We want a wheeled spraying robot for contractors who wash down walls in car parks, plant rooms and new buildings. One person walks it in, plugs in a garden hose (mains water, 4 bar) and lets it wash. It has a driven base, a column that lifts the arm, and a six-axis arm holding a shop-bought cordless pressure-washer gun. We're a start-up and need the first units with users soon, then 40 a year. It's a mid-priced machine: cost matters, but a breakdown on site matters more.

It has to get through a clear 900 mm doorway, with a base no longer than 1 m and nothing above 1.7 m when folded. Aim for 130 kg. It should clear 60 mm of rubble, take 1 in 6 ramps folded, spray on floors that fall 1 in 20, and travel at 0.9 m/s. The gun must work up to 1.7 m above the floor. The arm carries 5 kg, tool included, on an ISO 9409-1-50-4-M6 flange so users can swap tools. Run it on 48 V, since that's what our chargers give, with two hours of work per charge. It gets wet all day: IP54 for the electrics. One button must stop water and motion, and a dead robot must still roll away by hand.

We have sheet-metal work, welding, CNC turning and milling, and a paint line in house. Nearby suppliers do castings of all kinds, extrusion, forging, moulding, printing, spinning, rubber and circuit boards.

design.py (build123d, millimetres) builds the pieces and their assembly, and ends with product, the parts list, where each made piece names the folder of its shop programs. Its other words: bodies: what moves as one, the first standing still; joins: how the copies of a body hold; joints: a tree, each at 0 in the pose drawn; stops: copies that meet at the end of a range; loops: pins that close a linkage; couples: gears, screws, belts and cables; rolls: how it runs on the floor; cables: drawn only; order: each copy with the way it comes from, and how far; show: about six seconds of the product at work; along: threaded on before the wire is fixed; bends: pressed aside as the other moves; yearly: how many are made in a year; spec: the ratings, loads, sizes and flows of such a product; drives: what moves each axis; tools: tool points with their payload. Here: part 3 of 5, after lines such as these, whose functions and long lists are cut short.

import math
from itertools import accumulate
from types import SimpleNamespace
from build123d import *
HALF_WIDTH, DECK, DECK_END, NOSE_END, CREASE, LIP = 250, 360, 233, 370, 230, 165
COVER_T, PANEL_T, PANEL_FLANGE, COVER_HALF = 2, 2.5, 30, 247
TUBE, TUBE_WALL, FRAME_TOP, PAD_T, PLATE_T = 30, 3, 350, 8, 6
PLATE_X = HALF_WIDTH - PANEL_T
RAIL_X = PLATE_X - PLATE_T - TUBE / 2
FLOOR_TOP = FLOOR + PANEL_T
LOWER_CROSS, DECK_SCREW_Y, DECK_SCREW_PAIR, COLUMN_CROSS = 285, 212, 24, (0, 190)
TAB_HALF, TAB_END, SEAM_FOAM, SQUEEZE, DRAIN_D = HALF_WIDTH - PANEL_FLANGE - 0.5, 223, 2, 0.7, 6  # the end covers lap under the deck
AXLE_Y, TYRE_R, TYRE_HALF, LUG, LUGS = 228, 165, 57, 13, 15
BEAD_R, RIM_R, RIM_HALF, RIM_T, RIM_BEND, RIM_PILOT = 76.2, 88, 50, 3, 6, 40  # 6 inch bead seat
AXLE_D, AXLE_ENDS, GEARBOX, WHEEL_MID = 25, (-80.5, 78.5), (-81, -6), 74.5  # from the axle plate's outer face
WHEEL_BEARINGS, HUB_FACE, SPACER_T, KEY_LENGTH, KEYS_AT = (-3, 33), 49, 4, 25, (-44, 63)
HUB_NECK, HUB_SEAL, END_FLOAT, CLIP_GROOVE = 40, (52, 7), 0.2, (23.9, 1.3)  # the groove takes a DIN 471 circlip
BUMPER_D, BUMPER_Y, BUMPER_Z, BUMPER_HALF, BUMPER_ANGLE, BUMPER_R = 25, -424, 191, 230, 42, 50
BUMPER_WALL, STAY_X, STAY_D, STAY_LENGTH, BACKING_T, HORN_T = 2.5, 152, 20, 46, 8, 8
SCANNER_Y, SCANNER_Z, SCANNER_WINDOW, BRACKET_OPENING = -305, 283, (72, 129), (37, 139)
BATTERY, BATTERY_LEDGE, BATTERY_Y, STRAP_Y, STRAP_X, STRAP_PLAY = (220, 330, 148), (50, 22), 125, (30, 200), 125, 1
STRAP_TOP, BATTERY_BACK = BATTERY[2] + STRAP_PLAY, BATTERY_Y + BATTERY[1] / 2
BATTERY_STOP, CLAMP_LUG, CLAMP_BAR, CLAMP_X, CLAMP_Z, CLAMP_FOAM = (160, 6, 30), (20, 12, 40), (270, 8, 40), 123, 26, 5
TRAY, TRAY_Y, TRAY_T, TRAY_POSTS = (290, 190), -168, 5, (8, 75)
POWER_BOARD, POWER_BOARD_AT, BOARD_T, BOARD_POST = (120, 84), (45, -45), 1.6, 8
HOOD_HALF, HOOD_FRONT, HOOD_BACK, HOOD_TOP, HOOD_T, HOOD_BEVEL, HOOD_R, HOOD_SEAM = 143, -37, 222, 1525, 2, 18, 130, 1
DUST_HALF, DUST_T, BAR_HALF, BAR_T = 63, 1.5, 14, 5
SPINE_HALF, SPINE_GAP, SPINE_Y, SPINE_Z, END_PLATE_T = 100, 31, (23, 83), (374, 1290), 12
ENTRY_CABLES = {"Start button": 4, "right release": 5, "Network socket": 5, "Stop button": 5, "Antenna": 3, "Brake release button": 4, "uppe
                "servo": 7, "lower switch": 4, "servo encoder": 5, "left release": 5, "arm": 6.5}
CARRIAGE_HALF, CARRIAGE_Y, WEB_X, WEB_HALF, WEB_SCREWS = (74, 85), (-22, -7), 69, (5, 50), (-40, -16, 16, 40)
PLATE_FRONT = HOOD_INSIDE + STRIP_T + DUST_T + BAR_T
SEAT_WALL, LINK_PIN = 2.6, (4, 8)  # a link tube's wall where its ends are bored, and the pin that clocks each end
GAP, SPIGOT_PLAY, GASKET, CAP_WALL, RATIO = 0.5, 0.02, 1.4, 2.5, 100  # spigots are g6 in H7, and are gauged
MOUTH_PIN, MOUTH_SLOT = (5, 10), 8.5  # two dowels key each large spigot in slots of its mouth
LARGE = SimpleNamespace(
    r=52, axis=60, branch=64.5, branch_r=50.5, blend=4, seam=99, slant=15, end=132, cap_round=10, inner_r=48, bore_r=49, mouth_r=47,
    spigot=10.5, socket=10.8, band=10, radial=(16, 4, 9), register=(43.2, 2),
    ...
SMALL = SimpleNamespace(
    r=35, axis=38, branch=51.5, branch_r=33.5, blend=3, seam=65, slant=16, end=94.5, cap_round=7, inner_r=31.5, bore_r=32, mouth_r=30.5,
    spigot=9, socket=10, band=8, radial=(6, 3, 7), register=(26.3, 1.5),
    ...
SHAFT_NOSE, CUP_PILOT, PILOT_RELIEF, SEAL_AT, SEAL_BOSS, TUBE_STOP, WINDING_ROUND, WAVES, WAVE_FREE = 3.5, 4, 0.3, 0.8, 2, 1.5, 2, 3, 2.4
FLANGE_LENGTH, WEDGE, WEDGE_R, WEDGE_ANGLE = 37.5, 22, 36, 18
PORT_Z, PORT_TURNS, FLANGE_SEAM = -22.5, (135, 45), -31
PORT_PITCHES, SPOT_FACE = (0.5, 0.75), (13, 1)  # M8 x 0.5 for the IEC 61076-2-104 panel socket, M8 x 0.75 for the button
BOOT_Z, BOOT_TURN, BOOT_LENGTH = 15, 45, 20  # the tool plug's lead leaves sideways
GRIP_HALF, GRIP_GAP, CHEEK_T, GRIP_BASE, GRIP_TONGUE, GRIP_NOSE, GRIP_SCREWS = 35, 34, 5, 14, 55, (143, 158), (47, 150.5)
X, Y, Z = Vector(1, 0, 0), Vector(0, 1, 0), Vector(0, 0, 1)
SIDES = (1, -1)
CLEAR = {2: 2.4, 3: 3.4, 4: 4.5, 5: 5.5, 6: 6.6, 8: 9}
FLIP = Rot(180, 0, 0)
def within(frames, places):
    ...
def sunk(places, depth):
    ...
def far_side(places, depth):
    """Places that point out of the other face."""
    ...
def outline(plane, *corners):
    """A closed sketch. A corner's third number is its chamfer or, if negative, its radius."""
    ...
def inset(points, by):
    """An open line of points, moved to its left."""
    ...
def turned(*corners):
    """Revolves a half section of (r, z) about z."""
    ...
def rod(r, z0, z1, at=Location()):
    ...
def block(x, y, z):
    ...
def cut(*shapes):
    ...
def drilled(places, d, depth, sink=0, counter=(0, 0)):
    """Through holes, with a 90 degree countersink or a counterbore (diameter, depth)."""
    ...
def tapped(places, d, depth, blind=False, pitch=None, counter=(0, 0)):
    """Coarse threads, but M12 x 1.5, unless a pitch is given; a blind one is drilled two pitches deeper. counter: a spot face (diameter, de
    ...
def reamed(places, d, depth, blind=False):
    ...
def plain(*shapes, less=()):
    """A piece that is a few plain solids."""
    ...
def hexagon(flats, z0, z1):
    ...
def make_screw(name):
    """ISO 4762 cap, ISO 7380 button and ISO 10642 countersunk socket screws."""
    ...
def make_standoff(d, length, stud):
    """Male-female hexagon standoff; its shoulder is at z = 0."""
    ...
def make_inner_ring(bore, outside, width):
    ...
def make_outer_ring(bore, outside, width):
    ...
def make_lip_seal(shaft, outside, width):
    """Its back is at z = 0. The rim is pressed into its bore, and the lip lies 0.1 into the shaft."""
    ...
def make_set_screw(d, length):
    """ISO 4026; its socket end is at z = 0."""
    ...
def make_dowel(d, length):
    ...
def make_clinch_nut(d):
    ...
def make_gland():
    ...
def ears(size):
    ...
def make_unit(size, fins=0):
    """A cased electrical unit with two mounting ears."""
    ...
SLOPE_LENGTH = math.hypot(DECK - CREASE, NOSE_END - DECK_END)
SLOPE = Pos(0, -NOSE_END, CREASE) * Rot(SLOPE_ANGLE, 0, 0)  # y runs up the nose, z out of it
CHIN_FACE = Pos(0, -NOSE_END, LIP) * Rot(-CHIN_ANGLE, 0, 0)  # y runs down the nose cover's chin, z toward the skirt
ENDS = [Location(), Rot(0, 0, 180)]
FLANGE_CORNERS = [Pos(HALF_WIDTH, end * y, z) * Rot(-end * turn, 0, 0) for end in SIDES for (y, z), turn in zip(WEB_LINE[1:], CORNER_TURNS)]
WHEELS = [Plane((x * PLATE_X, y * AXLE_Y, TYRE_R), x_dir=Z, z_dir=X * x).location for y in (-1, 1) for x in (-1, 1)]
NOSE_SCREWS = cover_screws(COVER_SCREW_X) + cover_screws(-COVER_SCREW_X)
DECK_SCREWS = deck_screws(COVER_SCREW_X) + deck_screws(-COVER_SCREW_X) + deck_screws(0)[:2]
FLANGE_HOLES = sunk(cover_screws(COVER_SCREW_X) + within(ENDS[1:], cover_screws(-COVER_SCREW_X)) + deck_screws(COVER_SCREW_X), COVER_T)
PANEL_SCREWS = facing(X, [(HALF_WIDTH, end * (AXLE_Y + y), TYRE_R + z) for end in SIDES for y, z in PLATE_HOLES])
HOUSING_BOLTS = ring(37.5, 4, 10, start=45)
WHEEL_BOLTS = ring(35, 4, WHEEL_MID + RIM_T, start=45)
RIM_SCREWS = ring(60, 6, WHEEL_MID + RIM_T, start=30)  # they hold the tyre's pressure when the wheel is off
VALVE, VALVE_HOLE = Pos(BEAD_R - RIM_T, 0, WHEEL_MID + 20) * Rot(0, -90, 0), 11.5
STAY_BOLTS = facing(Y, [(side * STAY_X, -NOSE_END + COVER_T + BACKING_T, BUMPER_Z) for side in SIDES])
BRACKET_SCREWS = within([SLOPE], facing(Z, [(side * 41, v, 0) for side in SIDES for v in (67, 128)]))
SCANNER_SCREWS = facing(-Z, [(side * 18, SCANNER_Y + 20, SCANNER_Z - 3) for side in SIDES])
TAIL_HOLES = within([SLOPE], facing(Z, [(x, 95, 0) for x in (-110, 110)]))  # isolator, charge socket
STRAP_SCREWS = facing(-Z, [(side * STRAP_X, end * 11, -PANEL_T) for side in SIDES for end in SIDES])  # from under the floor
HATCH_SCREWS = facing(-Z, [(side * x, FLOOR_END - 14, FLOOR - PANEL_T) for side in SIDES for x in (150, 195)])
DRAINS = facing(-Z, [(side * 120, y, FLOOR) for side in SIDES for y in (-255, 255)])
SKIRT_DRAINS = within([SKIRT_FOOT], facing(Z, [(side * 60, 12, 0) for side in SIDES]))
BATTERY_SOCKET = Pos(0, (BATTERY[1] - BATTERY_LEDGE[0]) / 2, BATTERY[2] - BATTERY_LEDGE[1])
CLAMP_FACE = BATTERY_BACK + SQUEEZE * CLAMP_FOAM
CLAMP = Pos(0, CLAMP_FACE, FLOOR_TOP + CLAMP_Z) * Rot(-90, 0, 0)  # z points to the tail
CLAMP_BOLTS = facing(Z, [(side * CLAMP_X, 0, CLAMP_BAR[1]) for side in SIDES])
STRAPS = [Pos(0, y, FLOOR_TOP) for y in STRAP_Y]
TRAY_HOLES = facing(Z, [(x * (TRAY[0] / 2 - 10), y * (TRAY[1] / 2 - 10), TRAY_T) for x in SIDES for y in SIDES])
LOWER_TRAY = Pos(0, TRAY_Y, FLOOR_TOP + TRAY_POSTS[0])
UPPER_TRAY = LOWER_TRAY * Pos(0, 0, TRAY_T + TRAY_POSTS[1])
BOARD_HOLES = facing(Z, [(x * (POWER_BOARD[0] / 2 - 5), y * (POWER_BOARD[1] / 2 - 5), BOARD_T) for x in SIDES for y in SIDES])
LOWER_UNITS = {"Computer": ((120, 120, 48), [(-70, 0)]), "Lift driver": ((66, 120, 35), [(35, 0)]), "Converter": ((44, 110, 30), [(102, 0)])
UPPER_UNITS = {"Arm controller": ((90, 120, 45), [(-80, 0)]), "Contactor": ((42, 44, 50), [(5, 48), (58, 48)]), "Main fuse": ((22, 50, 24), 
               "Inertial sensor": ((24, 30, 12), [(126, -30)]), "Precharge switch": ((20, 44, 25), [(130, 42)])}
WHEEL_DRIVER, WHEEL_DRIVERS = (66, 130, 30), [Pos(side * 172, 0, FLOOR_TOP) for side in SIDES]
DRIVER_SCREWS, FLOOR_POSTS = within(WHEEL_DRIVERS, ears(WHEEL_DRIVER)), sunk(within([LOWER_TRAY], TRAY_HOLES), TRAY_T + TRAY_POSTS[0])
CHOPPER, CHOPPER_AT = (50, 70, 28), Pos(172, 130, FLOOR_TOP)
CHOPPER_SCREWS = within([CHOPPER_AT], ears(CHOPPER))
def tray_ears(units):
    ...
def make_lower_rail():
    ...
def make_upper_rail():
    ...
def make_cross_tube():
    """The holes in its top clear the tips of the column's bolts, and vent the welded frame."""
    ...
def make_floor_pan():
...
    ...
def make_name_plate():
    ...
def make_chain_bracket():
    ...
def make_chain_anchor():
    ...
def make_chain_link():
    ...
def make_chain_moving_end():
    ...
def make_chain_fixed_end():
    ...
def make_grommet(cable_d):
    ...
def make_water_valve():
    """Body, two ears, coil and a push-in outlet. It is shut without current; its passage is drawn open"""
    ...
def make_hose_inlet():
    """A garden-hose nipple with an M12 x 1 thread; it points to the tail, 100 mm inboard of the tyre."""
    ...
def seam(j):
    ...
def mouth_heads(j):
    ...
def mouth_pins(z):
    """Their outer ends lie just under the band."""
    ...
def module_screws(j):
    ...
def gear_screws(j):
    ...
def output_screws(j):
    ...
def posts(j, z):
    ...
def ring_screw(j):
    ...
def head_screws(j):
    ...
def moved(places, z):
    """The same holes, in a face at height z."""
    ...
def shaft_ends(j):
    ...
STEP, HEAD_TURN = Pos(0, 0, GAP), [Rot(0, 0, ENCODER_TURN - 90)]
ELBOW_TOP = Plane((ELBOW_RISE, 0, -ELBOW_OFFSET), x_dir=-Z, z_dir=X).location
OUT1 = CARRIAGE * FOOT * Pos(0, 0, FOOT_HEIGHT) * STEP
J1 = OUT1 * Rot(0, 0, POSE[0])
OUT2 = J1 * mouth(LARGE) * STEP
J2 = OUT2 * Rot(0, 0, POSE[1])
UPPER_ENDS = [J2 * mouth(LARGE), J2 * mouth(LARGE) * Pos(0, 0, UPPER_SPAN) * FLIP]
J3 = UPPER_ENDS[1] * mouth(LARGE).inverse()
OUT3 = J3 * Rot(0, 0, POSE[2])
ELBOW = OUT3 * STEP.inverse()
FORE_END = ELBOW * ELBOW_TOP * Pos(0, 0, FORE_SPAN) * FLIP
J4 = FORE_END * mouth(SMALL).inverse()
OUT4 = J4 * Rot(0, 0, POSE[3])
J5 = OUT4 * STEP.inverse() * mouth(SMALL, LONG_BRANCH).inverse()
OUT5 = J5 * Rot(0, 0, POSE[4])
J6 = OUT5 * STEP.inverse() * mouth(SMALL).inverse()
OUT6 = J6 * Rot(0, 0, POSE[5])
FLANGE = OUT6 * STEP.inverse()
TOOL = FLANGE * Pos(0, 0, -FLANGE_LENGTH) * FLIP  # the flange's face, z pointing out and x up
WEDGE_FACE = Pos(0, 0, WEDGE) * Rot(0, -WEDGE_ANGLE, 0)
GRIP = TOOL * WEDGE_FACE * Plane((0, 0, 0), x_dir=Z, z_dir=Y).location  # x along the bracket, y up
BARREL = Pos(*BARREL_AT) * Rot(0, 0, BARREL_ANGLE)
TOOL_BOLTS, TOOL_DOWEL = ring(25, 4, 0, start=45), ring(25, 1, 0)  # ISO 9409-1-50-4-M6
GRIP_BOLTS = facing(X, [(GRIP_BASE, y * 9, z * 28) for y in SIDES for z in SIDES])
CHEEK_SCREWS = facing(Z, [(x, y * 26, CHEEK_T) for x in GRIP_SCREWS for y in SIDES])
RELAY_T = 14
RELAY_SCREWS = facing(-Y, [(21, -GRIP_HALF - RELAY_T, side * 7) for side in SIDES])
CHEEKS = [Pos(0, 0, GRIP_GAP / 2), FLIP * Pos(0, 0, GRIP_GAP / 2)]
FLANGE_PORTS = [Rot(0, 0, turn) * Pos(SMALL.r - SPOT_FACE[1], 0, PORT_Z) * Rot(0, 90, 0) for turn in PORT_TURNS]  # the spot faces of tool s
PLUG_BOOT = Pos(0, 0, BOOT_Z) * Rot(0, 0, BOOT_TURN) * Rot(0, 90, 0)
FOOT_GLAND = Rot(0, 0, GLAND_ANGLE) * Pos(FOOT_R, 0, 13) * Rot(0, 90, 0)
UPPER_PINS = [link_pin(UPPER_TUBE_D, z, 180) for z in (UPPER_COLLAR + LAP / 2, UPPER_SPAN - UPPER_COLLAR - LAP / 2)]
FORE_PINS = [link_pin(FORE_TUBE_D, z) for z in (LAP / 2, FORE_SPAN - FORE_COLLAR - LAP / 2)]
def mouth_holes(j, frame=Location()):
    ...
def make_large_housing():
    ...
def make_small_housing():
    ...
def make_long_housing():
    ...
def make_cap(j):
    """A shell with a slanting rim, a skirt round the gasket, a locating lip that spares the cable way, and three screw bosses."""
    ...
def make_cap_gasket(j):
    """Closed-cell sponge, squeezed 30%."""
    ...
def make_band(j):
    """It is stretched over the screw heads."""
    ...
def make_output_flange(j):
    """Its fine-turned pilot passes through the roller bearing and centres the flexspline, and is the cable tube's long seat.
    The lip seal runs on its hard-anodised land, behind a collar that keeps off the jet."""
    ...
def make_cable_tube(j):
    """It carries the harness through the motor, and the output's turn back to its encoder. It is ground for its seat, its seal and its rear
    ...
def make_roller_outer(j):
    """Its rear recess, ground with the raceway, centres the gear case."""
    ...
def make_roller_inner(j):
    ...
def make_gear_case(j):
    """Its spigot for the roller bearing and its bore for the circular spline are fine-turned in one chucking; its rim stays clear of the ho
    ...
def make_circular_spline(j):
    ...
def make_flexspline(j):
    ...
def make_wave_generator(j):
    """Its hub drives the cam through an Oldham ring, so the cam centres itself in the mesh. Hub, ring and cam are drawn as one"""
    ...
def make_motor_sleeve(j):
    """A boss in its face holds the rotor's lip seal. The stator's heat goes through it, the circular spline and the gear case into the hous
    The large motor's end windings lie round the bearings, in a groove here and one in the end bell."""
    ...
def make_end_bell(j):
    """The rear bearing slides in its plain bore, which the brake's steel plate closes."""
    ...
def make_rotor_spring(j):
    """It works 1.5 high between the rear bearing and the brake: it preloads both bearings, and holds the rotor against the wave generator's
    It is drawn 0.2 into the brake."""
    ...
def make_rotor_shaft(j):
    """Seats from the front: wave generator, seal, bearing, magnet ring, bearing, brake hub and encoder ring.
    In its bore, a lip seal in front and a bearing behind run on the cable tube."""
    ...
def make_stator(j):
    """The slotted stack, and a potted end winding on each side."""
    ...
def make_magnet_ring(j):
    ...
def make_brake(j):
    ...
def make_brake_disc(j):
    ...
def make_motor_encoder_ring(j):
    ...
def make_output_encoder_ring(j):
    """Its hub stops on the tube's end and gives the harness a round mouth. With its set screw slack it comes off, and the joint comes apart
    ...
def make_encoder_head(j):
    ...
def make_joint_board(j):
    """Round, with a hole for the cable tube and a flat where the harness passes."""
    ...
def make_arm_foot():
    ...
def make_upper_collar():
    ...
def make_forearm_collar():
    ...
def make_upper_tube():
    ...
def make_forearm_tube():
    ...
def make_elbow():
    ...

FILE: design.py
# ---------------------------------------------------------------- tool: pieces
def make_tool_flange():
    """ISO 9409-1-50-4-M6 on its face."""
    j, face = SMALL, -FLANGE_LENGTH
    with BuildPart() as flange:
        turned((0, face + 5), (15.75, face + 5), (15.75, face, 0.5), (31.5, face, 1), (31.5, FLANGE_SEAM), (j.r, FLANGE_SEAM, 0.5), (j.r, -j.band - 0.6, 0.5), (j.branch_r, -j.band - 0.6), (j.branch_r, 0), (j.mouth_r, 0, 0.4),
               (j.mouth_r, -j.socket), (29.5, -j.socket), (29.5, face + 10.5), (0, face + 10.5))
        outward = Pos(0, 0, face) * FLIP
        tapped(within([outward], TOOL_BOLTS), 6, 10.5)
        reamed(within([outward], TOOL_DOWEL), 6, 10.5)
        for port, pitch in zip(sunk(FLANGE_PORTS, -SPOT_FACE[1]), PORT_PITCHES):
            tapped([port], 8, 6.2, pitch=pitch, counter=SPOT_FACE)
        mouth_holes(j)
    return flange.part


def make_tool_plug():
    """An M8 socket with its moulded right-angle plug."""
    with BuildPart() as plug:
        turned((0, -6), (4, -6), (4, 0), (5.5, 0), (5.5, 6), (7.5, 7), (7.5, 22, -4), (0, 22))
        add(PLUG_BOOT * Solid.make_cone(5, 3, BOOT_LENGTH))
    return plug.part


def make_free_drive_button():
    with BuildPart() as button:
        turned((0, -6), (4, -6), (4, 0), (5.2, 0), (5.2, 1.5), (3.5, 1.5), (3.5, 3, -1), (0, 3))
    return button.part


WEDGE_SEAT = 7


def make_wedge():
    with BuildPart() as wedge:
        turned((0, -4), (15.72, -4, 0.5), (15.72, 0), (WEDGE_R, 0, 1), (WEDGE_R, WEDGE + 13), (0, WEDGE + 13))
        drilled(moved(TOOL_BOLTS, WEDGE + 13), CLEAR[6], WEDGE + 13, counter=(11, WEDGE + 13 - WEDGE_SEAT))
        reamed(within(TOOL_DOWEL, [FLIP]), 6, 9, blind=True)
        split(bisect_by=Plane(WEDGE_FACE), keep=Keep.BOTTOM)
        tapped(sunk(within([TOOL.inverse() * GRIP], GRIP_BOLTS), GRIP_BASE), 5, 12.5, blind=True)
    return wedge.part


def grip_block(x):
    add(block(x, (-GRIP_HALF, GRIP_HALF), (-GRIP_GAP / 2, GRIP_GAP / 2)))
    tapped([p for p in sunk(within(CHEEKS[:1], CHEEK_SCREWS), CHEEK_T) if x[0] < p.position.X < x[1]], 5, GRIP_GAP)


def make_grip_base():
    with BuildPart() as base:
        with BuildSketch(Plane.YZ):
            RectangleRounded(2 * GRIP_HALF + 6, 84, 20)
        extrude(amount=GRIP_BASE)
        grip_block((GRIP_BASE, GRIP_TONGUE))
        drilled(GRIP_BOLTS, CLEAR[5], GRIP_BASE, counter=(9.5, 5.5))
        tapped(sunk(RELAY_SCREWS, RELAY_T), 3, 7.5, blind=True)
    return base.part


def make_grip_nose():
    with BuildPart() as nose:
        grip_block(GRIP_NOSE)
    return nose.part


def make_grip_cheek():
    with BuildPart() as cheek:
        add(block((GRIP_BASE + 0.5, GRIP_NOSE[1]), (-GRIP_HALF, GRIP_HALF), (0, CHEEK_T)))
        fillet(cheek.edges().filter_by(Axis.Z), 3)
        drilled(CHEEK_SCREWS, CLEAR[5], CHEEK_T)
    return cheek.part


def make_grip_pad():
    return plain(block((GRIP_TONGUE + 4, GRIP_TONGUE + 36), (-30, 30), (-2, 0)))


def make_trigger_relay():
    """It is wired across the gun's trigger switch, which only starts the pump: the water is let in by the valve on the hood."""
    with BuildPart() as relay:
        add(block((GRIP_BASE + 2, 38), (-GRIP_HALF - RELAY_T, -GRIP_HALF), (-12, 12)))
        drilled(RELAY_SCREWS, CLEAR[3], RELAY_T)
    return relay.part


# The gun's barrel: x from its tail, lowest and highest y, half width
GUN_ROWS = [(0, -12, 6, 11), (13, -24, 19, 21), (39, -33, 26, 27), (72, -35, 27, 28), (108, -34, 24, 27), (145, -31, 22, 24), (186, -29, 23, 23), (217, -28, 24, 23), (233, -19, 15, 16)]
VENT_FIELD = [(76, 13), (17, 13), (10, 2), (30, -15), (54, -19)]
GUN_INLET = BARREL * Pos(138, -53, 0) * Rot(90, 0, 0)


def gun_sides(corners, z0, z1):
    """A raised or sunk field on each side of the barrel."""
    return [Solid.extrude(outline(Plane(BARREL).offset(side * z0), *corners).face(), Z * side * (z1 - z0)) for side in SIDES]


def gun_barrel(grow=0):
    with BuildPart() as barrel:
        for x, low, high, half in GUN_ROWS:
            with BuildSketch(Plane(BARREL * Plane.YZ.offset(x).location)):
                with Locations(((low + high) / 2, 0)):
                    RectangleRounded(high - low + 2 * grow, 2 * (half + grow), 0.72 * min(half, (high - low) / 2) + grow)
        loft(ruled=True)
    return barrel.part


def make_gun():
    proud, field = gun_barrel(1), inset([VENT_FIELD[-1], *VENT_FIELD, VENT_FIELD[0]], 1.5)[1:-1]
    borders = [proud & (outer - inner) for outer, inner in zip(gun_sides(VENT_FIELD, 8, 32), gun_sides(field, 8, 32))]
    with BuildPart() as gun:
        add([gun_barrel(), *borders, proud & (BARREL * block((212, 229), (10, 30), (-12, 12)))])  # barrel, the ribs round its vents, and the plate on its nose
        extrude(outline(Plane(BARREL), (84, -20), (92, -44, -6), (120, -53, -6), (167, -53, -5), (171, -20)), 19, both=True)  # pump
        add([*gun_sides([(78, -8, -8), (84, 13, -8), (146, 9, -5), (146, -20, -5), (100, -20, -8)], 10, 29.5),  # gearbox
             *gun_sides([(153, -19, -3), (153, 9, -3), (208, 9, -6), (192, -19, -14)], 10, 25.5),  # badge panel
             rod(9, 10, 26, BARREL * Pos(124, 0, 0) * Rot(-90, 0, 0)), rod(9, -2, 3, GUN_INLET),
             *gun_sides([(108, 20, -2), (108, 27, -2), (118, 27, -2), (118, 20, -2)], 0, 12),  # clip
             *gun_sides([(32, 18, -2), (34, 26, -2), (48, 29, -2), (50, 18, -2)], 0, 5),  # speed button
             *[rod(r, 8, top, BARREL * Pos(x, y, 0) * side) for x, y, r, top in ((142, 6, 3.5, 31), (229, 10, 2, 17.5)) for side in (Location(), FLIP)]])  # screw heads
        vents = [[(x + 3, 9), (x - 3, 9), (x - 3 - lean, low), (x + 3 - lean, low)] for x, low, lean in ((66, -14, 14), (55, -13, 12), (43, -11, 10), (32, -6, 7), (22, 1, 3))]
        cut(*[field for vent in vents for field in gun_sides(vent, 18, 32)],
            *[rib for y, end in ((-43, 142), (-36, 137)) for rib in gun_sides([(115, y, -2), (115, y + 5, -2), (end, y + 5, -2), (end, y, -2)], 17.5, 19)],  # the pump's flutes
            *[BARREL * block((x, x + 6), (20.5, 30), (-20, 20)) for x in (152, 168, 189, 203)],
            *[rod(7, 21, 32, BARREL * Pos(125, 13, 0) * side) for side in (Location(), FLIP)],  # screw wells
            *gun_sides([(216, -30), (216, 26), (217, 26), (217, -30)], 22, 26))  # seam of the nose collar
        handle = [(54, 72), (GRIP_TONGUE + 0.2, 36), (GRIP_TONGUE + 0.2, -46), (GRIP_NOSE[0] - 0.2, -46), (GRIP_NOSE[0] - 0.2, 50), (146, 82), (100, 84)]
        opening = [(96, -30, -6), (129, -30, -6), (129, 52, -16), (102, 60, -10), (93, 42, -4), (99, 30, -4)]
        extrude(outline(Plane.XY, *handle) - outline(Plane.XY, *opening), GRIP_GAP / 2 - 1.7, both=True)
        extrude(outline(Plane.XY, (52, -GRIP_HALF - 0.2, -3), (138, -GRIP_HALF - 0.2, -3), (138, -64), (46, -64), (46, -52)), 27, both=True)  # battery shoe
    return gun.part


def make_gun_battery():
    with BuildPart() as pack:
        extrude(outline(Plane.XY, (46, -64), (140, -64), (141, -96, -5), (128, -107, -5), (32, -109, -6), (30, -80, -8)), 32, both=True)
        chamfer(pack.faces().filter_by(Axis.Z).edges(), 3)
        add(block((138, 144), (-84, -70), (-12, 12)))  # latch
        cut(*[block((36, 136), (-87, -86), z) for z in ((31, 33), (-33, -31))])
        lid = [(46, -63), (53, -79), (114, -79), (124, -74), (142, -74)]
        for side in SIDES:
            extrude(outline(Plane.XY.offset(side * 32), *lid, *inset(lid, 1)[::-1]), 1, both=True, mode=Mode.SUBTRACT)  # the lid's seam
    return pack.part


def make_nozzle():
    with BuildPart() as nozzle:
        turned((1.5, 0), (14, 0), (14, 14), (10.5, 56), (9.3, 57), (9.3, 59), (10.5, 60), (10, 76, 3), (1.5, 76))
        add([rod(2, 8, 16, Pos(0, 0, 46) * Rot(0, 90 * side, 0)) for side in SIDES] + [rod(2, 8, 15.5, Pos(0, 0, 7) * Rot(0, 0, -30) * Rot(0, 90, 0))])
    return nozzle.part


def make_hose_coupling():
    with BuildPart() as coupling:
        turned((4, 0), (12.5, 0, 1), (12.5, 26, 1), (4, 26))
        add(hexagon(24, 2, 24))
        cut(rod(4, 0, 26))
    return coupling.part

def make_hose_tail():
    with BuildPart() as tail:
        turned((4, 0), (8, 0), (8, 3), (12, 3), (12, 5), (8, 6), (10.5, 10), (10.5, 20, 2), (6.5, 21), (6.5, 30), (4, 30))
    return tail.part


# ---------------------------------------------------------------- the joints' pieces in their two sizes
def make_large_cap():
    return make_cap(LARGE)


def make_small_cap():
    return make_cap(SMALL)


def make_large_cap_gasket():
    return make_cap_gasket(LARGE)


def make_small_cap_gasket():
    return make_cap_gasket(SMALL)


def make_large_band():
    return make_band(LARGE)


def make_small_band():
    return make_band(SMALL)


def make_large_output_flange():
    return make_output_flange(LARGE)


def make_small_output_flange():
    return make_output_flange(SMALL)


def make_large_cable_tube():
    return make_cable_tube(LARGE)


def make_small_cable_tube():
    return make_cable_tube(SMALL)


def make_large_gear_case():
    return make_gear_case(LARGE)


def make_small_gear_case():
    return make_gear_case(SMALL)


def make_large_motor_sleeve():
    return make_motor_sleeve(LARGE)


def make_small_motor_sleeve():
    return make_motor_sleeve(SMALL)


def make_large_end_bell():
    return make_end_bell(LARGE)


def make_small_end_bell():
    return make_end_bell(SMALL)


def make_large_rotor_shaft():
    return make_rotor_shaft(LARGE)


def make_small_rotor_shaft():
    return make_rotor_shaft(SMALL)


def make_large_joint_board():
    return make_joint_board(LARGE)


def make_small_joint_board():
    return make_joint_board(SMALL)


# ---------------------------------------------------------------- where the copies stand
HERE = [Location()]
JOINTS = {"Large": (LARGE, [J1, J2, J3], [OUT1, OUT2, OUT3]), "Small": (SMALL, [J4, J5, J6], [OUT4, OUT5, OUT6])}
ALONG_X, ALONG_Y = Rot(0, 90, 0), Rot(90, 0, 0)
BUMPER = Pos(0, BUMPER_Y, BUMPER_Z)
STAYS = [Plane((side * STAY_X, -NOSE_END, BUMPER_Z), x_dir=X, z_dir=-Y).location for side in SIDES]
TAIL = ENDS[1:]
FORE_TUBE = ELBOW * ELBOW_TOP
HOSE_TURN, TIE_AT = -144, 170  # where the hose lies on the forearm
GEARMOTORS = [wheel * Pos(0, 0, sum(GEARBOX) / 2) * Rot(turn, 0, 0) for wheel, turn in zip(WHEELS, (0, 180, 180, 0))]


def up(*heights):
    return [Pos(0, 0, z) for z in heights]


def on_carriage(places):
    return within([CARRIAGE], places)


def joint_places(size):
    j, frames, outs = JOINTS[size]
    tube_ball = up(shaft_ends(j)[1] - j.tube_ball[2])
    fixed = {"cap": HERE, "cap gasket": [seam(j)], "cap screw": posts(j, j.end), "cap post": posts(j, j.board_z + BOARD_T), "joint board": up(j.board_z),
             "board post": posts(j, j.brake[1]), "encoder head": HEAD_TURN, "encoder screw": within(HEAD_TURN, head_screws(j)), "brake": HERE, "end bell": HERE, "motor sleeve": HERE, "stator": HERE,
             "rotor bearing outer": up(*j.balls_at), "circular spline": HERE, "gear case": HERE, "gear screw": gear_screws(j), "roller bearing outer": HERE,
             "module screw": sunk(module_screws(j), 3.3), "rotor spring": HERE, "rotor seal": [Pos(0, 0, j.balls_at[0]) * FLIP], "output seal": up(SEAL_AT)}
    rotor = {"rotor shaft": HERE, "magnet ring": HERE, "rotor bearing inner": up(*j.balls_at), "wave generator": HERE, "brake disc": HERE, "motor encoder ring": HERE,
             "tube seal": [Pos(0, 0, shaft_ends(j)[0] + j.tube_seal[2]) * FLIP], "tube bearing outer": tube_ball}
    output = {"output flange": HERE, "tube bearing inner": tube_ball, "cable tube": HERE, "output encoder ring": HERE, "ring screw": [ring_screw(j)], "roller bearing inner": HERE, "flexspline": HERE,
              "output screw": output_screws(j), "mouth screw": within(up(-GAP), mouth_heads(j)), **({"mouth pin": mouth_pins(-GAP)} if j is LARGE else {})}
    return [{f"{size} {name}": within(at, places) for name, places in group.items()} for at, group in ((frames, fixed), (frames, rotor), (outs, output))]


PLACES = {
    "Floor pan": HERE,
    "Floor post nut": far_side(FLOOR_POSTS, PANEL_T),
    "Wheel driver nut": far_side(DRIVER_SCREWS, 2 + PANEL_T),
    "Chopper nut": far_side(CHOPPER_SCREWS, 2 + PANEL_T),
    "Hatch nut": far_side(HATCH_SCREWS, 2 * PANEL_T),
    "Drain valve": DRAINS + SKIRT_DRAINS,
    "Battery hatch": HERE,
    "Hatch screw": HATCH_SCREWS,
    "Lower rail": [Pos(side * RAIL_X, 0, FLOOR_TOP + TUBE / 2) * ALONG_Y for side in SIDES],
    "Upper rail": [Pos(side * RAIL_X, 0, FRAME_TOP - TUBE / 2) * ALONG_Y for side in SIDES],
    "Cross tube": [Pos(0, -LOWER_CROSS, FLOOR_TOP + TUBE / 2) * ALONG_X] + [Pos(0, y, FRAME_TOP - TUBE / 2) * ALONG_X for y in (-DECK_SCREW_Y, *COLUMN_CROSS)],
    "Axle plate": [Plane((x * (PLATE_X - PLATE_T / 2), y * AXLE_Y, TYRE_R), x_dir=Y * y, z_dir=X * y).location for y in (-1, 1) for x in (-1, 1)],
    "Column pad": [Pos(0, y, FRAME_TOP) for y in COLUMN_CROSS],
    "Deck pad": [Pos(0, DECK_SCREW_PAIR / 2 - DECK_SCREW_Y, FRAME_TOP) * Rot(0, 0, 90)],
    "Bumper horn": [Pos(side * STAY_X, 0, 0) for side in SIDES],
    "Battery stop": [Pos(0, BATTERY_BACK - BATTERY[1], FLOOR_TOP + BATTERY_STOP[2] / 2) * ALONG_Y],
    "Clamp lug": [Plane((side * CLAMP_X, CLAMP_FACE - CLAMP_LUG[1], FLOOR_TOP + CLAMP_LUG[2] / 2), x_dir=Z, z_dir=Y).location for side in SIDES],
    "Side panel": ENDS,
    "Corner seal": within(ENDS, FLANGE_CORNERS),
    "Cover nut": within(ENDS, far_side(FLANGE_HOLES, PANEL_T)),
    "Panel screw": within(ENDS, PANEL_SCREWS),
    "Deck": HERE,
    "Deck screw": DECK_SCREWS,
    "Nose cover": HERE,
    "Tail cover": TAIL,
    "Seam gasket": ENDS,
    "Chin gasket": within(ENDS, [CHIN_FACE]),
    "Relief seal": within(ENDS, [SLOPE * Pos(side * (TAB_HALF + COVER_T / 2), SLOPE_LENGTH, 0) for side in SIDES]),
    "Scanner gasket": HERE,
    "Cover screw": within(ENDS, NOSE_SCREWS),
    "Scanner bracket": HERE,
    "Bracket screw": BRACKET_SCREWS,
    "Scanner": [Pos(0, SCANNER_Y, SCANNER_Z)],
    "Scanner screw": SCANNER_SCREWS,
    "Bumper": [BUMPER],
    "Bumper stay": STAYS,
    "Bumper plug": [BUMPER * Pos(side * BUMPER_TIP[0], BUMPER_TIP[1], 0) * Rot(0, 0, side * BUMPER_ANGLE) * Rot(0, side * 90, 0) for side in SIDES],
    "Backing bar": [Pos(0, COVER_T - NOSE_END, BUMPER_Z) * Rot(-90, 0, 0)],
    "Stay bolt": STAY_BOLTS,
    **{name: [place] for name, place in CONTROLS.items()},
    "Isolator": within(TAIL, TAIL_HOLES[:1]),
    "Charge socket": within(TAIL, TAIL_HOLES[1:]),
    "Charge cap": within(TAIL, TAIL_HOLES[1:]),
    "Panel nut": within(TAIL, sunk(TAIL_HOLES, COVER_T + 6)) + sunk(CONTROLS.values(), HOOD_T + 6),
    "Gearmotor": GEARMOTORS,
    "Gearmotor sleeve": WHEELS,
    "Bearing housing": WHEELS,
    "Housing bolt": within(WHEELS, HOUSING_BOLTS),
    "Wheel bearing outer": within(WHEELS, up(*WHEEL_BEARINGS)),
    "Wheel bearing inner": within(WHEELS, up(*WHEEL_BEARINGS)),
    "Axle": WHEELS,
    "Key": within(WHEELS, up(*KEYS_AT)),
    "Axle circlip": within(WHEELS, [Pos(0, 0, WHEEL_BEARINGS[0]) * FLIP]),
    "Axle spacer": within(WHEELS, up(HUB_FACE - SPACER_T)),
    "Axle washer": within(WHEELS, up(AXLE_ENDS[1] + 1)),
    "Axle screw": within(WHEELS, up(AXLE_ENDS[1] + 1 + SPACER_T)),
    "Wheel hub": WHEELS,
    "Hub seal": within(WHEELS, [Pos(0, 0, HUB_FACE + 1)]),
    "Inner rim half": within(WHEELS, [Pos(0, 0, WHEEL_MID) * FLIP]),
    "Outer rim half": within(WHEELS, up(WHEEL_MID)),
    "Rim nut": within(WHEELS, far_side(RIM_SCREWS, 2 * RIM_T)),
    "Rim screw": within(WHEELS, RIM_SCREWS),
    "Tyre valve": within(WHEELS, [VALVE]),
    "Tyre": [Plane((wheel * Pos(0, 0, WHEEL_MID)).position, x_dir=Z, z_dir=-X).location for wheel in WHEELS],
    "Wheel bolt": within(WHEELS, WHEEL_BOLTS),
    "Battery": [Pos(0, BATTERY_Y, FLOOR_TOP)],
    "Battery strap": STRAPS,
    "Battery plug": [Pos(0, BATTERY_Y, FLOOR_TOP) * BATTERY_SOCKET],
    "Battery clamp": [CLAMP],
    "Clamp pad": [CLAMP],
    "Clamp bolt": within([CLAMP], CLAMP_BOLTS),
    "Brake chopper": [CHOPPER_AT],
    "Chopper screw": CHOPPER_SCREWS,
    "Strap nut": within(STRAPS, far_side(STRAP_SCREWS, PANEL_T + 2)),
    "Strap screw": within(STRAPS, STRAP_SCREWS),
    "Wheel driver": WHEEL_DRIVERS,
    "Wheel driver screw": DRIVER_SCREWS,
    "Floor post": FLOOR_POSTS,
    "Lower tray": [LOWER_TRAY],
    "Tray post": within([LOWER_TRAY], TRAY_HOLES),
    "Upper tray": [UPPER_TRAY],
    "Tray screw": within([UPPER_TRAY], TRAY_HOLES),
    **{name: [deck * Pos(x, y, TRAY_T) for x, y in spots] for deck, units in ((LOWER_TRAY, LOWER_UNITS), (UPPER_TRAY, UPPER_UNITS)) for name, (_, spots) in units.items()},
    "Lower unit screw": within([LOWER_TRAY], tray_ears(LOWER_UNITS)),
    "Upper unit screw": within([UPPER_TRAY], tray_ears(UPPER_UNITS)),
    "Power board post": within([UPPER_TRAY * Pos(*POWER_BOARD_AT, TRAY_T - BOARD_T)], BOARD_HOLES),
    "Power board": [UPPER_TRAY * Pos(*POWER_BOARD_AT, TRAY_T + BOARD_POST)],
    "Power board screw": within([UPPER_TRAY * Pos(*POWER_BOARD_AT, TRAY_T + BOARD_POST)], BOARD_HOLES),
    "Spine": HERE,
    "Foot plate": HERE,
    "Column gasket": HERE,
    "Cable entry": [CABLE_ENTRY],
    "Entry screw": within([CABLE_ENTRY], ENTRY_SCREWS),
    "Plate dowel": sunk(FOOT_PINS + HEAD_PINS, 8.5),
    "Head plate": HERE,
    "Gusset": [Pos(side * (SPINE_HALF + GUSSET_T / 2), 0, 0) for side in SIDES],
    "Gusset bolt": sunk(GUSSET_BOLTS, -GUSSET_T),
    "Foot plate bolt": sunk(FOOT_PORTS + GUSSET_PORTS, -END_PLATE_T),
    "Head plate bolt": sunk(HEAD_PORTS, -END_PLATE_T),
    "Column bolt": COLUMN_BOLTS,
    "Guide rail": GUIDES,
    "Rail bolt": sunk(within(GUIDES, GUIDE_BOLTS), 8.5),
    "Guide block": on_carriage(BLOCKS),
    "Buffer": BUFFERS,
    "Limit switch": LIMIT_SWITCHES,
    "Switch screw": within(LIMIT_SWITCHES, ears(LIMIT_SWITCH)),
    "Lower bearing housing": [SCREW_AXIS],
    "Lower housing bolt": within([SCREW_AXIS], LOWER_BOLTS),
    "Floating bearing outer": within([SCREW_AXIS], up(LOWER_BEARING)),
    "Floating bearing inner": within([SCREW_AXIS], up(LOWER_BEARING)),
    "Upper bearing housing": [SCREW_AXIS],
    "Fixed bearing outer": within([SCREW_AXIS], up(FIXED_BEARINGS, FIXED_BEARINGS + 9)),
    "Fixed bearing inner": within([SCREW_AXIS], up(FIXED_BEARINGS, FIXED_BEARINGS + 9)),
    "Locknut": within([SCREW_AXIS], up(FIXED_BEARINGS + 18)),
    "Coupling": within([SCREW_AXIS], up(FIXED_BEARINGS + 30)),
    "Motor stand": [SCREW_AXIS],
    "Servo": [SCREW_AXIS],
    "Servo shaft": [SCREW_AXIS],
    "Servo bolt": within([SCREW_AXIS], SERVO_BOLTS),
    "Ball screw": [SCREW_AXIS],
    "Ball nut": [CARRIAGE * SCREW_AXIS],
    "Nut block": [CARRIAGE],
    "Nut bolt": on_carriage(within([SCREW_AXIS], NUT_BOLTS)),
    "Carriage plate": [CARRIAGE],
    "Carriage bolt": on_carriage(sunk(within(BLOCKS, BLOCK_HOLES) + NUT_BLOCK_HOLES, 5.5 - CARRIAGE_T)),
    "Carriage web": on_carriage([Pos(side * WEB_X, 0, 0) for side in SIDES]),
    "Arm plate": [CARRIAGE],
    "Web bolt": on_carriage(sunk(WEB_BOLTS, 5.5)),
    "Strip post": STRIP_POSTS,
    "Outer strip": STRIPS,
    "Middle strip": HERE,
    "Dust strip": HERE,
    "Strip bar": HERE,
    "Slot brush": within([Pos(0, PLATE_FRONT - BAR_T / 2, 0)], ENDS),
    "Bar screw": BAR_SCREWS,
    "Strip screw": within(STRIPS + HERE, STRIP_HOLES),
    "Hood front": HERE,
    "Hood side": HERE,
    "Hood cable side": HERE,
    "Hood back": HERE,
    "Name plate": HERE,
    "Cover cleat": COVER_CLEATS,
    "Foot cleat": FOOT_CLEATS,
    "Cleat bolt": FOOT_CLEATS,
    "Hood screw": BACK_SCREWS,
    "Anchor nut": far_side(ANCHOR_SCREWS, 3 + HOOD_T),
    "Valve nut": far_side(within([WATER_VALVE], VALVE_SCREWS), 3 + HOOD_T),
    "Grommet": [GROMMET],
    "Valve grommet": [VALVE_GROMMET],
    "Chain anchor": HERE,
    "Anchor screw": ANCHOR_SCREWS,
    "Hose inlet": [HOSE_INLET],
    "Water valve": [WATER_VALVE],
    "Valve screw": within([WATER_VALVE], VALVE_SCREWS),
    "Chain bracket": [CARRIAGE],
    "Chain bracket screw": on_carriage(CHAIN_BRACKET_SCREWS),
    "Chain moving end": CHAIN_PINS[:1],
    "Chain link": CHAIN_PINS[:-1],
    "Chain fixed end": CHAIN_PINS[-1:],
    "Chain end screw": CHAIN_SCREWS[:2],
    "Chain screw": CHAIN_SCREWS[2:],
    "Arm foot": [CARRIAGE * FOOT],
    "Foot bolt": within([CARRIAGE * FOOT], FOOT_BOLTS),
    "Foot dowel": within([CARRIAGE * FOOT], sunk(FOOT_DOWELS, 12)),
    "Gland": [CARRIAGE * FOOT * FOOT_GLAND],
    "Foot terminal": [CARRIAGE * FOOT * TERMINAL_AT],
    "Terminal screw": within([CARRIAGE * FOOT * TERMINAL_AT], ears(FOOT_TERMINAL)),
    "Large housing": [J1, J2, J3],
    "Small housing": [J4, J6],
    "Long housing": [J5],
    **{name: places for size in JOINTS for group in joint_places(size) for name, places in group.items()},
    "Large band": within([OUT1, OUT2, OUT3], up(-GAP)),
    "Small band": within([OUT4, OUT6], up(-GAP)),
    "Large white band": UPPER_ENDS,
    "Small white band": [FORE_END, OUT5 * Pos(0, 0, -GAP)],
    "Upper collar": UPPER_ENDS,
    "Upper tube": UPPER_ENDS[:1],
    "Upper link pin": within(UPPER_ENDS[:1], within(UPPER_PINS, [FLIP])),
    "Forearm link pin": within([FORE_TUBE], within(FORE_PINS, [FLIP])),
    "Upper collar screw": within(UPPER_ENDS, mouth_heads(LARGE)),
    "Upper collar pin": within(UPPER_ENDS, mouth_pins(0)),
    "Elbow": [ELBOW],
    "Forearm tube": [FORE_TUBE],
    "Forearm collar": [FORE_END],
    "Forearm collar screw": within([FORE_END], mouth_heads(SMALL)),
    "Cable tie": [FORE_TUBE * Rot(0, 0, HOSE_TURN) * Pos(0, 0, TIE_AT)],
    "Tool flange": [FLANGE],
    "Tool plug": [FLANGE * FLANGE_PORTS[0]],
    "Free-drive button": [FLANGE * FLANGE_PORTS[1]],
    "Wedge": [TOOL],
    "Wedge dowel": within([TOOL], sunk(TOOL_DOWEL, 8)),
    "Wedge bolt": within([TOOL], moved(TOOL_BOLTS, WEDGE_SEAT)),
    "Grip base": [GRIP],
    "Grip bolt": within([GRIP], sunk(GRIP_BOLTS, 5.5)),
    "Grip nose": [GRIP],
    "Grip cheek": within([GRIP], CHEEKS),
    "Grip pad": within([GRIP], CHEEKS),
    "Cheek screw": within(within([GRIP], CHEEKS), CHEEK_SCREWS),
    "Trigger relay": [GRIP],
    "Relay screw": within([GRIP], RELAY_SCREWS),
    "Gun": [GRIP],
    "Gun battery": [GRIP],
    "Nozzle": [GRIP * BARREL * Pos(GUN_ROWS[-1][0], -1, 0) * Plane((0, 0, 0), x_dir=Y, z_dir=X).location],
    "Hose coupling": [GRIP * GUN_INLET * Pos(0, 0, 3)],
    "Hose tail": [GRIP * GUN_INLET * Pos(0, 0, 29)],
}
# Every screw goes in with medium thread locker, which also seals those that pass the caps, the tool flange and the foot plate.
# The output screws are grade 12.9, on degreased faces: 8 x M6 at 15 N m hold 260 N m, and 6 x M4 at 4.5 N m hold 48, against brakes of 200 and 40.
# Each large mouth has 16 x M4, grade 10.9, at 3 N m: with the fit's play closed each holds 590 N by friction, and 124 N m of overhang with a 200 N m brake stop ask 425 N of the worst.
SCREWS = {
    "ISO7380 M5x8": ["Panel screw", "Deck screw", "Cover screw", "Strap screw", "Hatch screw", "Anchor screw", "Chain screw", "Valve screw"],
    "ISO7380 M5x10": ["Rim screw", "Chain end screw"],
    "ISO7380 M4x8": ["Scanner screw", "Hood screw"],
    "ISO7380 M4x12": ["Bar screw"],
    "ISO7380 M5x12": ["Tray screw", "Chain bracket screw", "Cheek screw"],
    "ISO7380 M3x6": ["Bracket screw", "Power board screw"],
    "ISO4762 M2x4": ["Large encoder screw", "Small encoder screw"],
    "ISO4762 M3x20": ["Small module screw", "Relay screw"],
    "ISO4762 M3x25": ["Large module screw", "Small gear screw"],
    "ISO4762 M4x8": ["Wheel driver screw", "Chopper screw", "Lower unit screw", "Upper unit screw", "Switch screw", "Terminal screw"],
    "ISO4762 M4x25": ["Lower housing bolt", "Small output screw"],
    "ISO4762 M4x35": ["Large gear screw"],
    "ISO4762 M5x16": ["Rail bolt", "Carriage bolt", "Grip bolt"],
    "ISO4762 M5x20": ["Cleat bolt"],
    "ISO4762 M5x25": ["Entry screw"],
    "ISO4762 M5x100": ["Servo bolt"],
    "ISO4762 M6x16": ["Wedge bolt"],
    "ISO4762 M6x20": ["Gusset bolt", "Nut bolt", "Clamp bolt"],
    "ISO4762 M6x25": ["Housing bolt", "Foot plate bolt", "Head plate bolt"],
    "ISO4762 M6x30": ["Large output screw"],
    "ISO4762 M5x50": ["Web bolt"],
    "ISO4762 M8x16": ["Wheel bolt"],
    "ISO4762 M8x20": ["Stay bolt", "Axle screw"],
    "ISO4762 M8x25": ["Column bolt"],
    "ISO4762 M8x40": ["Foot bolt"],
    "ISO10642 M3x8": ["Small mouth screw", "Forearm collar screw", "Small cap screw"],
    "ISO10642 M3x10": ["Large cap screw"],
    "ISO10642 M4x10": ["Strip screw", "Large mouth screw", "Upper collar screw"],
}
SCREW_OF = {name: size for size, names in SCREWS.items() for name in names}
# A joint's board post is a female standoff on a long set screw; the two are drawn as one piece
STANDOFFS = {"Floor post": (5, TRAY_POSTS[0], 6), "Tray post": (5, TRAY_POSTS[1], 10), "Power board post": (3, BOARD_POST, 6), "Strip post": (4, STRIP_POST, 8),
             **{f"{size} cap post": (3, j.cap_post, 6) for size, (j, _, _) in JOINTS.items()},
             **{f"{size} board post": (3, j.board_z - j.brake[1], j.brake[1] - j.sleeve_end + 6) for size, (j, _, _) in JOINTS.items()}}
CLINCH_NUTS = {"Floor post nut": 5, "Wheel driver nut": 4, "Chopper nut": 4, "Valve nut": 5, "Hatch nut": 5, "Cover nut": 5, "Rim nut": 5, "Strap nut": 5, "Anchor nut": 5}
WHEEL_BALL, SCREW_BALL = (25, 47, 12), (15, 32, 9)  # all deep-groove bearings are the sealed kind, 2RS


def placed(name, piece=None):
    piece = piece or (make_screw(SCREW_OF[name]) if name in SCREW_OF else make_clinch_nut(CLINCH_NUTS[name]) if name in CLINCH_NUTS else make_standoff(*STANDOFFS[name]))
    return [place * piece for place in PLACES[name]]


if __name__ == "__main__":
    assembly = Compound(children=[
        *placed("Floor pan", make_floor_pan()),  # Floor pan
        *placed("Floor post nut"),  # Floor post nut
        *placed("Wheel driver nut"),  # Wheel driver nut
        *placed("Chopper nut"),  # Chopper nut
        *placed("Hatch nut"),  # Hatch nut
        *placed("Drain valve", make_drain_valve()),  # Drain valve
        *placed("Battery hatch", make_battery_hatch()),  # Battery hatch
        *placed("Hatch screw"),  # Hatch screw
        *placed("Lower rail", make_lower_rail()),  # Lower rail
        *placed("Upper rail", make_upper_rail()),  # Upper rail
        *placed("Cross tube", make_cross_tube()),  # Cross tube
        *placed("Axle plate", make_axle_plate()),  # Axle plate
        *placed("Column pad", make_column_pad()),  # Column pad
        *placed("Deck pad", make_deck_pad()),  # Deck pad
        *placed("Bumper horn", make_bumper_horn()),  # Bumper horn
        *placed("Battery stop", make_battery_stop()),  # Battery stop
        *placed("Clamp lug", make_clamp_lug()),  # Clamp lug
        *placed("Side panel", make_side_panel()),  # Side panel
        *placed("Corner seal", make_corner_seal()),  # Corner seal
        *placed("Cover nut"),  # Cover nut
        *placed("Panel screw"),  # Panel screw
        *placed("Deck", make_deck()),  # Deck
        *placed("Deck screw"),  # Deck screw
        *placed("Nose cover", make_nose_cover()),  # Nose cover
        *placed("Tail cover", make_tail_cover()),  # Tail cover
        *placed("Seam gasket", make_seam_gasket()),  # Seam gasket
        *placed("Chin gasket", make_chin_gasket()),  # Chin gasket
        *placed("Relief seal", make_relief_seal()),  # Relief seal

        *placed("Scanner gasket", make_scanner_gasket()),  # Scanner gasket
        *placed("Cover screw"),  # Cover screw
        *placed("Scanner bracket", make_scanner_bracket()),  # Scanner bracket
        *placed("Bracket screw"),  # Bracket screw
        *placed("Scanner", make_scanner()),  # Scanner
        *placed("Scanner screw"),  # Scanner screw
        *placed("Bumper", make_bumper()),  # Bumper
        *placed("Bumper stay", make_bumper_stay()),  # Bumper stay
        *placed("Bumper plug", make_bumper_plug()),  # Bumper plug
        *placed("Backing bar", make_backing_bar()),  # Backing bar
        *placed("Stay bolt"),  # Stay bolt
        *placed("Stop button", make_stop_button()),  # Stop button
        *placed("Start button", make_push_button()),  # Start button
        *placed("Brake release button", make_push_button()),  # Brake release button
        *placed("Network socket", make_network_socket()),  # Network socket
        *placed("Antenna", make_antenna()),  # Antenna
        *placed("Wheel release handle", make_release_handle()),  # Wheel release handle
        *placed("Isolator", make_isolator()),  # Isolator
        *placed("Charge socket", make_charge_socket()),  # Charge socket
        *placed("Charge cap", make_charge_cap()),  # Charge cap
        *placed("Panel nut", make_panel_nut()),  # Panel nut
        *placed("Gearmotor", make_gearmotor()),  # Gearmotor
        *placed("Gearmotor sleeve", make_gearmotor_sleeve()),  # Gearmotor sleeve
        *placed("Bearing housing", make_bearing_housing()),  # Bearing housing
        *placed("Housing bolt"),  # Housing bolt
        *placed("Wheel bearing outer", make_outer_ring(*WHEEL_BALL)),  # Wheel bearing outer
        *placed("Wheel bearing inner", make_inner_ring(*WHEEL_BALL)),  # Wheel bearing inner
        *placed("Axle", make_axle()),  # Axle
        *placed("Key", make_key()),  # Key
        *placed("Axle circlip", make_axle_circlip()),  # Axle circlip
        *placed("Axle spacer", make_axle_spacer()),  # Axle spacer
        *placed("Axle washer", make_axle_washer()),  # Axle washer
        *placed("Axle screw"),  # Axle screw
        *placed("Wheel hub", make_wheel_hub()),  # Wheel hub
        *placed("Hub seal", make_lip_seal(HUB_NECK, *HUB_SEAL)),  # Hub seal
        *placed("Inner rim half", make_inner_rim_half()),  # Inner rim half
        *placed("Outer rim half", make_outer_rim_half()),  # Outer rim half
        *placed("Rim nut"),  # Rim nut
        *placed("Rim screw"),  # Rim screw
        *placed("Tyre valve", make_tyre_valve()),  # Tyre valve
        *placed("Tyre", make_tyre()),  # Tyre
        *placed("Wheel bolt"),  # Wheel bolt
        *placed("Battery", make_battery()),  # Battery
        *placed("Battery plug", make_battery_plug()),  # Battery plug
        *placed("Battery clamp", make_battery_clamp()),  # Battery clamp
        *placed("Clamp pad", make_clamp_pad()),  # Clamp pad
        *placed("Clamp bolt"),  # Clamp bolt
        *placed("Battery strap", make_battery_strap()),  # Battery strap
        *placed("Strap nut"),  # Strap nut
        *placed("Strap screw"),  # Strap screw
        *placed("Wheel driver", make_unit(WHEEL_DRIVER, 6)),  # Wheel driver
        *placed("Wheel driver screw"),  # Wheel driver screw
        *placed("Brake chopper", make_unit(CHOPPER, 5)),  # Brake chopper
        *placed("Chopper screw"),  # Chopper screw
        *placed("Floor post"),  # Floor post
        *placed("Lower tray", make_lower_tray()),  # Lower tray
        *placed("Tray post"),  # Tray post
        *placed("Upper tray", make_upper_tray()),  # Upper tray
        *placed("Tray screw"),  # Tray screw
        *placed("Computer", make_unit(LOWER_UNITS["Computer"][0], 10)),  # Computer
        *placed("Lift driver", make_unit(LOWER_UNITS["Lift driver"][0], 6)),  # Lift driver
        *placed("Converter", make_unit(LOWER_UNITS["Converter"][0], 4)),  # Converter
        *placed("Arm controller", make_unit(UPPER_UNITS["Arm controller"][0], 7)),  # Arm controller
        *placed("Contactor", make_unit(UPPER_UNITS["Contactor"][0])),  # Contactor
        *placed("Main fuse", make_unit(UPPER_UNITS["Main fuse"][0])),  # Main fuse
        *placed("Precharge switch", make_unit(UPPER_UNITS["Precharge switch"][0])),  # Precharge switch
        *placed("Inertial sensor", make_unit(UPPER_UNITS["Inertial sensor"][0])),  # Inertial sensor
        *placed("Lower unit screw"),  # Lower unit screw
        *placed("Upper unit screw"),  # Upper unit screw
        *placed("Power board post"),  # Power board post
        *placed("Power board", make_power_board()),  # Power board
        *placed("Power board screw"),  # Power board screw
        *placed("Spine", make_spine()),  # Spine
        *placed("Foot plate", make_foot_plate()),  # Foot plate
        *placed("Column gasket", make_column_gasket()),  # Column gasket
        *placed("Cable entry", make_cable_entry()),  # Cable entry
        *placed("Entry screw"),  # Entry screw
        *placed("Plate dowel", make_dowel(4, 16)),  # Plate dowel
        *placed("Head plate", make_head_plate()),  # Head plate
        *placed("Gusset", make_gusset()),  # Gusset
        *placed("Gusset bolt"),  # Gusset bolt
        *placed("Foot plate bolt"),  # Foot plate bolt
        *placed("Head plate bolt"),  # Head plate bolt
        *placed("Column bolt"),  # Column bolt
        *placed("Guide rail", make_guide_rail()),  # Guide rail
        *placed("Rail bolt"),  # Rail bolt
        *placed("Guide block", make_guide_block()),  # Guide block
        *placed("Buffer", make_buffer()),  # Buffer
        *placed("Limit switch", make_unit(LIMIT_SWITCH)),  # Limit switch
        *placed("Switch screw"),  # Switch screw
        *placed("Lower bearing housing", make_lower_bearing_housing()),  # Lower bearing housing
        *placed("Lower housing bolt"),  # Lower housing bolt
        *placed("Floating bearing outer", make_outer_ring(*SCREW_BALL)),  # Floating bearing outer
        *placed("Floating bearing inner", make_inner_ring(*SCREW_BALL)),  # Floating bearing inner
        *placed("Upper bearing housing", make_upper_bearing_housing()),  # Upper bearing housing
        *placed("Fixed bearing outer", make_outer_ring(*SCREW_BALL)),  # Fixed bearing outer
        *placed("Fixed bearing inner", make_inner_ring(*SCREW_BALL)),  # Fixed bearing inner
        *placed("Locknut", make_locknut()),  # Locknut
        *placed("Coupling", make_coupling()),  # Coupling
        *placed("Motor stand", make_motor_stand()),  # Motor stand
        *placed("Servo", make_servo()),  # Servo
        *placed("Servo shaft", make_servo_shaft()),  # Servo shaft
        *placed("Servo bolt"),  # Servo bolt
        *placed("Ball screw", make_ball_screw()),  # Ball screw
        *placed("Ball nut", make_ball_nut()),  # Ball nut
        *placed("Nut block", make_nut_block()),  # Nut block
        *placed("Nut bolt"),  # Nut bolt
        *placed("Carriage plate", make_carriage_plate()),  # Carriage plate
        *placed("Carriage bolt"),  # Carriage bolt
        *placed("Carriage web", make_carriage_web()),  # Carriage web
        *placed("Arm plate", make_arm_plate()),  # Arm plate
        *placed("Web bolt"),  # Web bolt
        *placed("Strip post"),  # Strip post
        *placed("Outer strip", make_outer_strip()),  # Outer strip
        *placed("Middle strip", make_middle_strip()),  # Middle strip
        *placed("Dust strip", make_dust_strip()),  # Dust strip
        *placed("Strip bar", make_strip_bar()),  # Strip bar
        *placed("Slot brush", make_slot_brush()),  # Slot brush
        *placed("Bar screw"),  # Bar screw
        *placed("Strip screw"),  # Strip screw
        *placed("Hood front", make_hood_front()),  # Hood front
        *placed("Hood side", make_hood_side()),  # Hood side
        *placed("Hood cable side", make_hood_cable_side()),  # Hood cable side
        *placed("Hood back", make_hood_back()),  # Hood back
        *placed("Name plate", make_name_plate()),  # Name plate
        *placed("Cover cleat", make_cover_cleat()),  # Cover cleat
        *placed("Foot cleat", make_foot_cleat()),  # Foot cleat
        *placed("Cleat bolt"),  # Cleat bolt
        *placed("Hood screw"),  # Hood screw
        *placed("Anchor nut"),  # Anchor nut
        *placed("Valve nut"),  # Valve nut
        *placed("Grommet", make_grommet(ENTRY_CABLES["arm"])),  # Grommet
        *placed("Valve grommet", make_grommet(ENTRY_CABLES["valve"])),  # Valve grommet
        *placed("Chain anchor", make_chain_anchor()),  # Chain anchor
        *placed("Anchor screw"),  # Anchor screw
        *placed("Hose inlet", make_hose_inlet()),  # Hose inlet
        *placed("Water valve", make_water_valve()),  # Water valve
        *placed("Valve screw"),  # Valve screw
        *placed("Chain bracket", make_chain_bracket()),  # Chain bracket
        *placed("Chain bracket screw"),  # Chain bracket screw
        *placed("Chain moving end", make_chain_moving_end()),  # Chain moving end
        *placed("Chain link", make_chain_link()),  # Chain link
        *placed("Chain fixed end", make_chain_fixed_end()),  # Chain fixed end
        *placed("Chain end screw"),  # Chain end screw
        *placed("Chain screw"),  # Chain screw
        *placed("Arm foot", make_arm_foot()),  # Arm foot
        *placed("Foot bolt"),  # Foot bolt
        *placed("Foot dowel", make_dowel(6, 20)),  # Foot dowel
        *placed("Gland", make_gland()),  # Gland
        *placed("Foot terminal", make_unit(FOOT_TERMINAL)),  # Foot terminal
        *placed("Terminal screw"),  # Terminal screw
        *placed("Large housing", make_large_housing()),  # Large housing
        *placed("Small housing", make_small_housing()),  # Small housing
        *placed("Long housing", make_long_housing()),  # Long housing
        *placed("Large cap", make_large_cap()),  # Large cap
        *placed("Large cap gasket", make_large_cap_gasket()),  # Large cap gasket
        *placed("Large cap screw"),  # Large cap screw
        *placed("Large cap post"),  # Large cap post
        *placed("Large joint board", make_large_joint_board()),  # Large joint board
        *placed("Large board post"),  # Large board post
        *placed("Large encoder head", make_encoder_head(LARGE)),  # Large encoder head
        *placed("Large encoder screw"),  # Large encoder screw
        *placed("Large brake", make_brake(LARGE)),  # Large brake
        *placed("Large end bell", make_large_end_bell()),  # Large end bell
        *placed("Large motor sleeve", make_large_motor_sleeve()),  # Large motor sleeve
        *placed("Large stator", make_stator(LARGE)),  # Large stator
        *placed("Large rotor bearing outer", make_outer_ring(*LARGE.ball)),  # Large rotor bearing outer
        *placed("Large circular spline", make_circular_spline(LARGE)),  # Large circular spline
        *placed("Large gear case", make_large_gear_case()),  # Large gear case
        *placed("Large gear screw"),  # Large gear screw
        *placed("Large roller bearing outer", make_roller_outer(LARGE)),  # Large roller bearing outer
        *placed("Large module screw"),  # Large module screw
        *placed("Large rotor spring", make_rotor_spring(LARGE)),  # Large rotor spring
        *placed("Large rotor seal", make_lip_seal(*LARGE.rotor_seal)),  # Large rotor seal
        *placed("Large output seal", make_lip_seal(*LARGE.output_seal)),  # Large output seal
        *placed("Large rotor shaft", make_large_rotor_shaft()),  # Large rotor shaft
        *placed("Large magnet ring", make_magnet_ring(LARGE)),  # Large magnet ring
        *placed("Large rotor bearing inner", make_inner_ring(*LARGE.ball)),  # Large rotor bearing inner
        *placed("Large wave generator", make_wave_generator(LARGE)),  # Large wave generator
        *placed("Large brake disc", make_brake_disc(LARGE)),  # Large brake disc
        *placed("Large motor encoder ring", make_motor_encoder_ring(LARGE)),  # Large motor encoder ring
        *placed("Large output flange", make_large_output_flange()),  # Large output flange
        *placed("Large cable tube", make_large_cable_tube()),  # Large cable tube
        *placed("Large tube seal", make_lip_seal(*LARGE.tube_seal)),  # Large tube seal
        *placed("Large tube bearing outer", make_outer_ring(*LARGE.tube_ball)),  # Large tube bearing outer
        *placed("Large tube bearing inner", make_inner_ring(*LARGE.tube_ball)),  # Large tube bearing inner
        *placed("Large output encoder ring", make_output_encoder_ring(LARGE)),  # Large output encoder ring
        *placed("Large ring screw", make_set_screw(2, 2)),  # Large ring screw
        *placed("Large roller bearing inner", make_roller_inner(LARGE)),  # Large roller bearing inner
        *placed("Large flexspline", make_flexspline(LARGE)),  # Large flexspline
        *placed("Large output screw"),  # Large output screw
        *placed("Large mouth screw"),  # Large mouth screw
        *placed("Large mouth pin", make_dowel(*MOUTH_PIN)),  # Large mouth pin
        *placed("Small cap", make_small_cap()),  # Small cap
        *placed("Small cap gasket", make_small_cap_gasket()),  # Small cap gasket
        *placed("Small cap screw"),  # Small cap screw
        *placed("Small cap post"),  # Small cap post
        *placed("Small joint board", make_small_joint_board()),  # Small joint board
        *placed("Small board post"),  # Small board post
        *placed("Small encoder head", make_encoder_head(SMALL)),  # Small encoder head
        *placed("Small encoder screw"),  # Small encoder screw
        *placed("Small brake", make_brake(SMALL)),  # Small brake
        *placed("Small end bell", make_small_end_bell()),  # Small end bell
        *placed("Small motor sleeve", make_small_motor_sleeve()),  # Small motor sleeve
        *placed("Small stator", make_stator(SMALL)),  # Small stator
        *placed("Small rotor bearing outer", make_outer_ring(*SMALL.ball)),  # Small rotor bearing outer
        *placed("Small circular spline", make_circular_spline(SMALL)),  # Small circular spline
        *placed("Small gear case", make_small_gear_case()),  # Small gear case
        *placed("Small gear screw"),  # Small gear screw
        *placed("Small roller bearing outer", make_roller_outer(SMALL)),  # Small roller bearing outer
        *placed("Small module screw"),  # Small module screw
        *placed("Small rotor spring", make_rotor_spring(SMALL)),  # Small rotor spring
        *placed("Small rotor seal", make_lip_seal(*SMALL.rotor_seal)),  # Small rotor seal
        *placed("Small output seal", make_lip_seal(*SMALL.output_seal)),  # Small output seal
        *placed("Small rotor shaft", make_small_rotor_shaft()),  # Small rotor shaft
        *placed("Small magnet ring", make_magnet_ring(SMALL)),  # Small magnet ring
        *placed("Small rotor bearing inner", make_inner_ring(*SMALL.ball)),  # Small rotor bearing inner
        *placed("Small wave generator", make_wave_generator(SMALL)),  # Small wave generator
        *placed("Small brake disc", make_brake_disc(SMALL)),  # Small brake disc
        *placed("Small motor encoder ring", make_motor_encoder_ring(SMALL)),  # Small motor encoder ring
        *placed("Small output flange", make_small_output_flange()),  # Small output flange
        *placed("Small cable tube", make_small_cable_tube()),  # Small cable tube
        *placed("Small tube seal", make_lip_seal(*SMALL.tube_seal)),  # Small tube seal
        *placed("Small tube bearing outer", make_outer_ring(*SMALL.tube_ball)),  # Small tube bearing outer
        *placed("Small tube bearing inner", make_inner_ring(*SMALL.tube_ball)),  # Small tube bearing inner
        *placed("Small output encoder ring", make_output_encoder_ring(SMALL)),  # Small output encoder ring
        *placed("Small ring screw", make_set_screw(2, 2)),  # Small ring screw
        *placed("Small roller bearing inner", make_roller_inner(SMALL)),  # Small roller bearing inner
        *placed("Small flexspline", make_flexspline(SMALL)),  # Small flexspline
        *placed("Small output screw"),  # Small output screw
        *placed("Small mouth screw"),  # Small mouth screw
        *placed("Large band", make_large_band()),  # Large band
        *placed("Small band", make_small_band()),  # Small band
        *placed("Large white band", make_large_band()),  # Large white band
        *placed("Small white band", make_small_band()),  # Small white band
        *placed("Upper collar", make_upper_collar()),  # Upper collar
        *placed("Upper tube", make_upper_tube()),  # Upper tube
        *placed("Upper link pin", make_dowel(*LINK_PIN)),  # Upper link pin
        *placed("Upper collar screw"),  # Upper collar screw
        *placed("Upper collar pin", make_dowel(*MOUTH_PIN)),  # Upper collar pin
        *placed("Elbow", make_elbow()),  # Elbow
        *placed("Forearm tube", make_forearm_tube()),  # Forearm tube
        *placed("Forearm link pin", make_dowel(*LINK_PIN)),  # Forearm link pin
        *placed("Forearm collar", make_forearm_collar()),  # Forearm collar
        *placed("Forearm collar screw"),  # Forearm collar screw
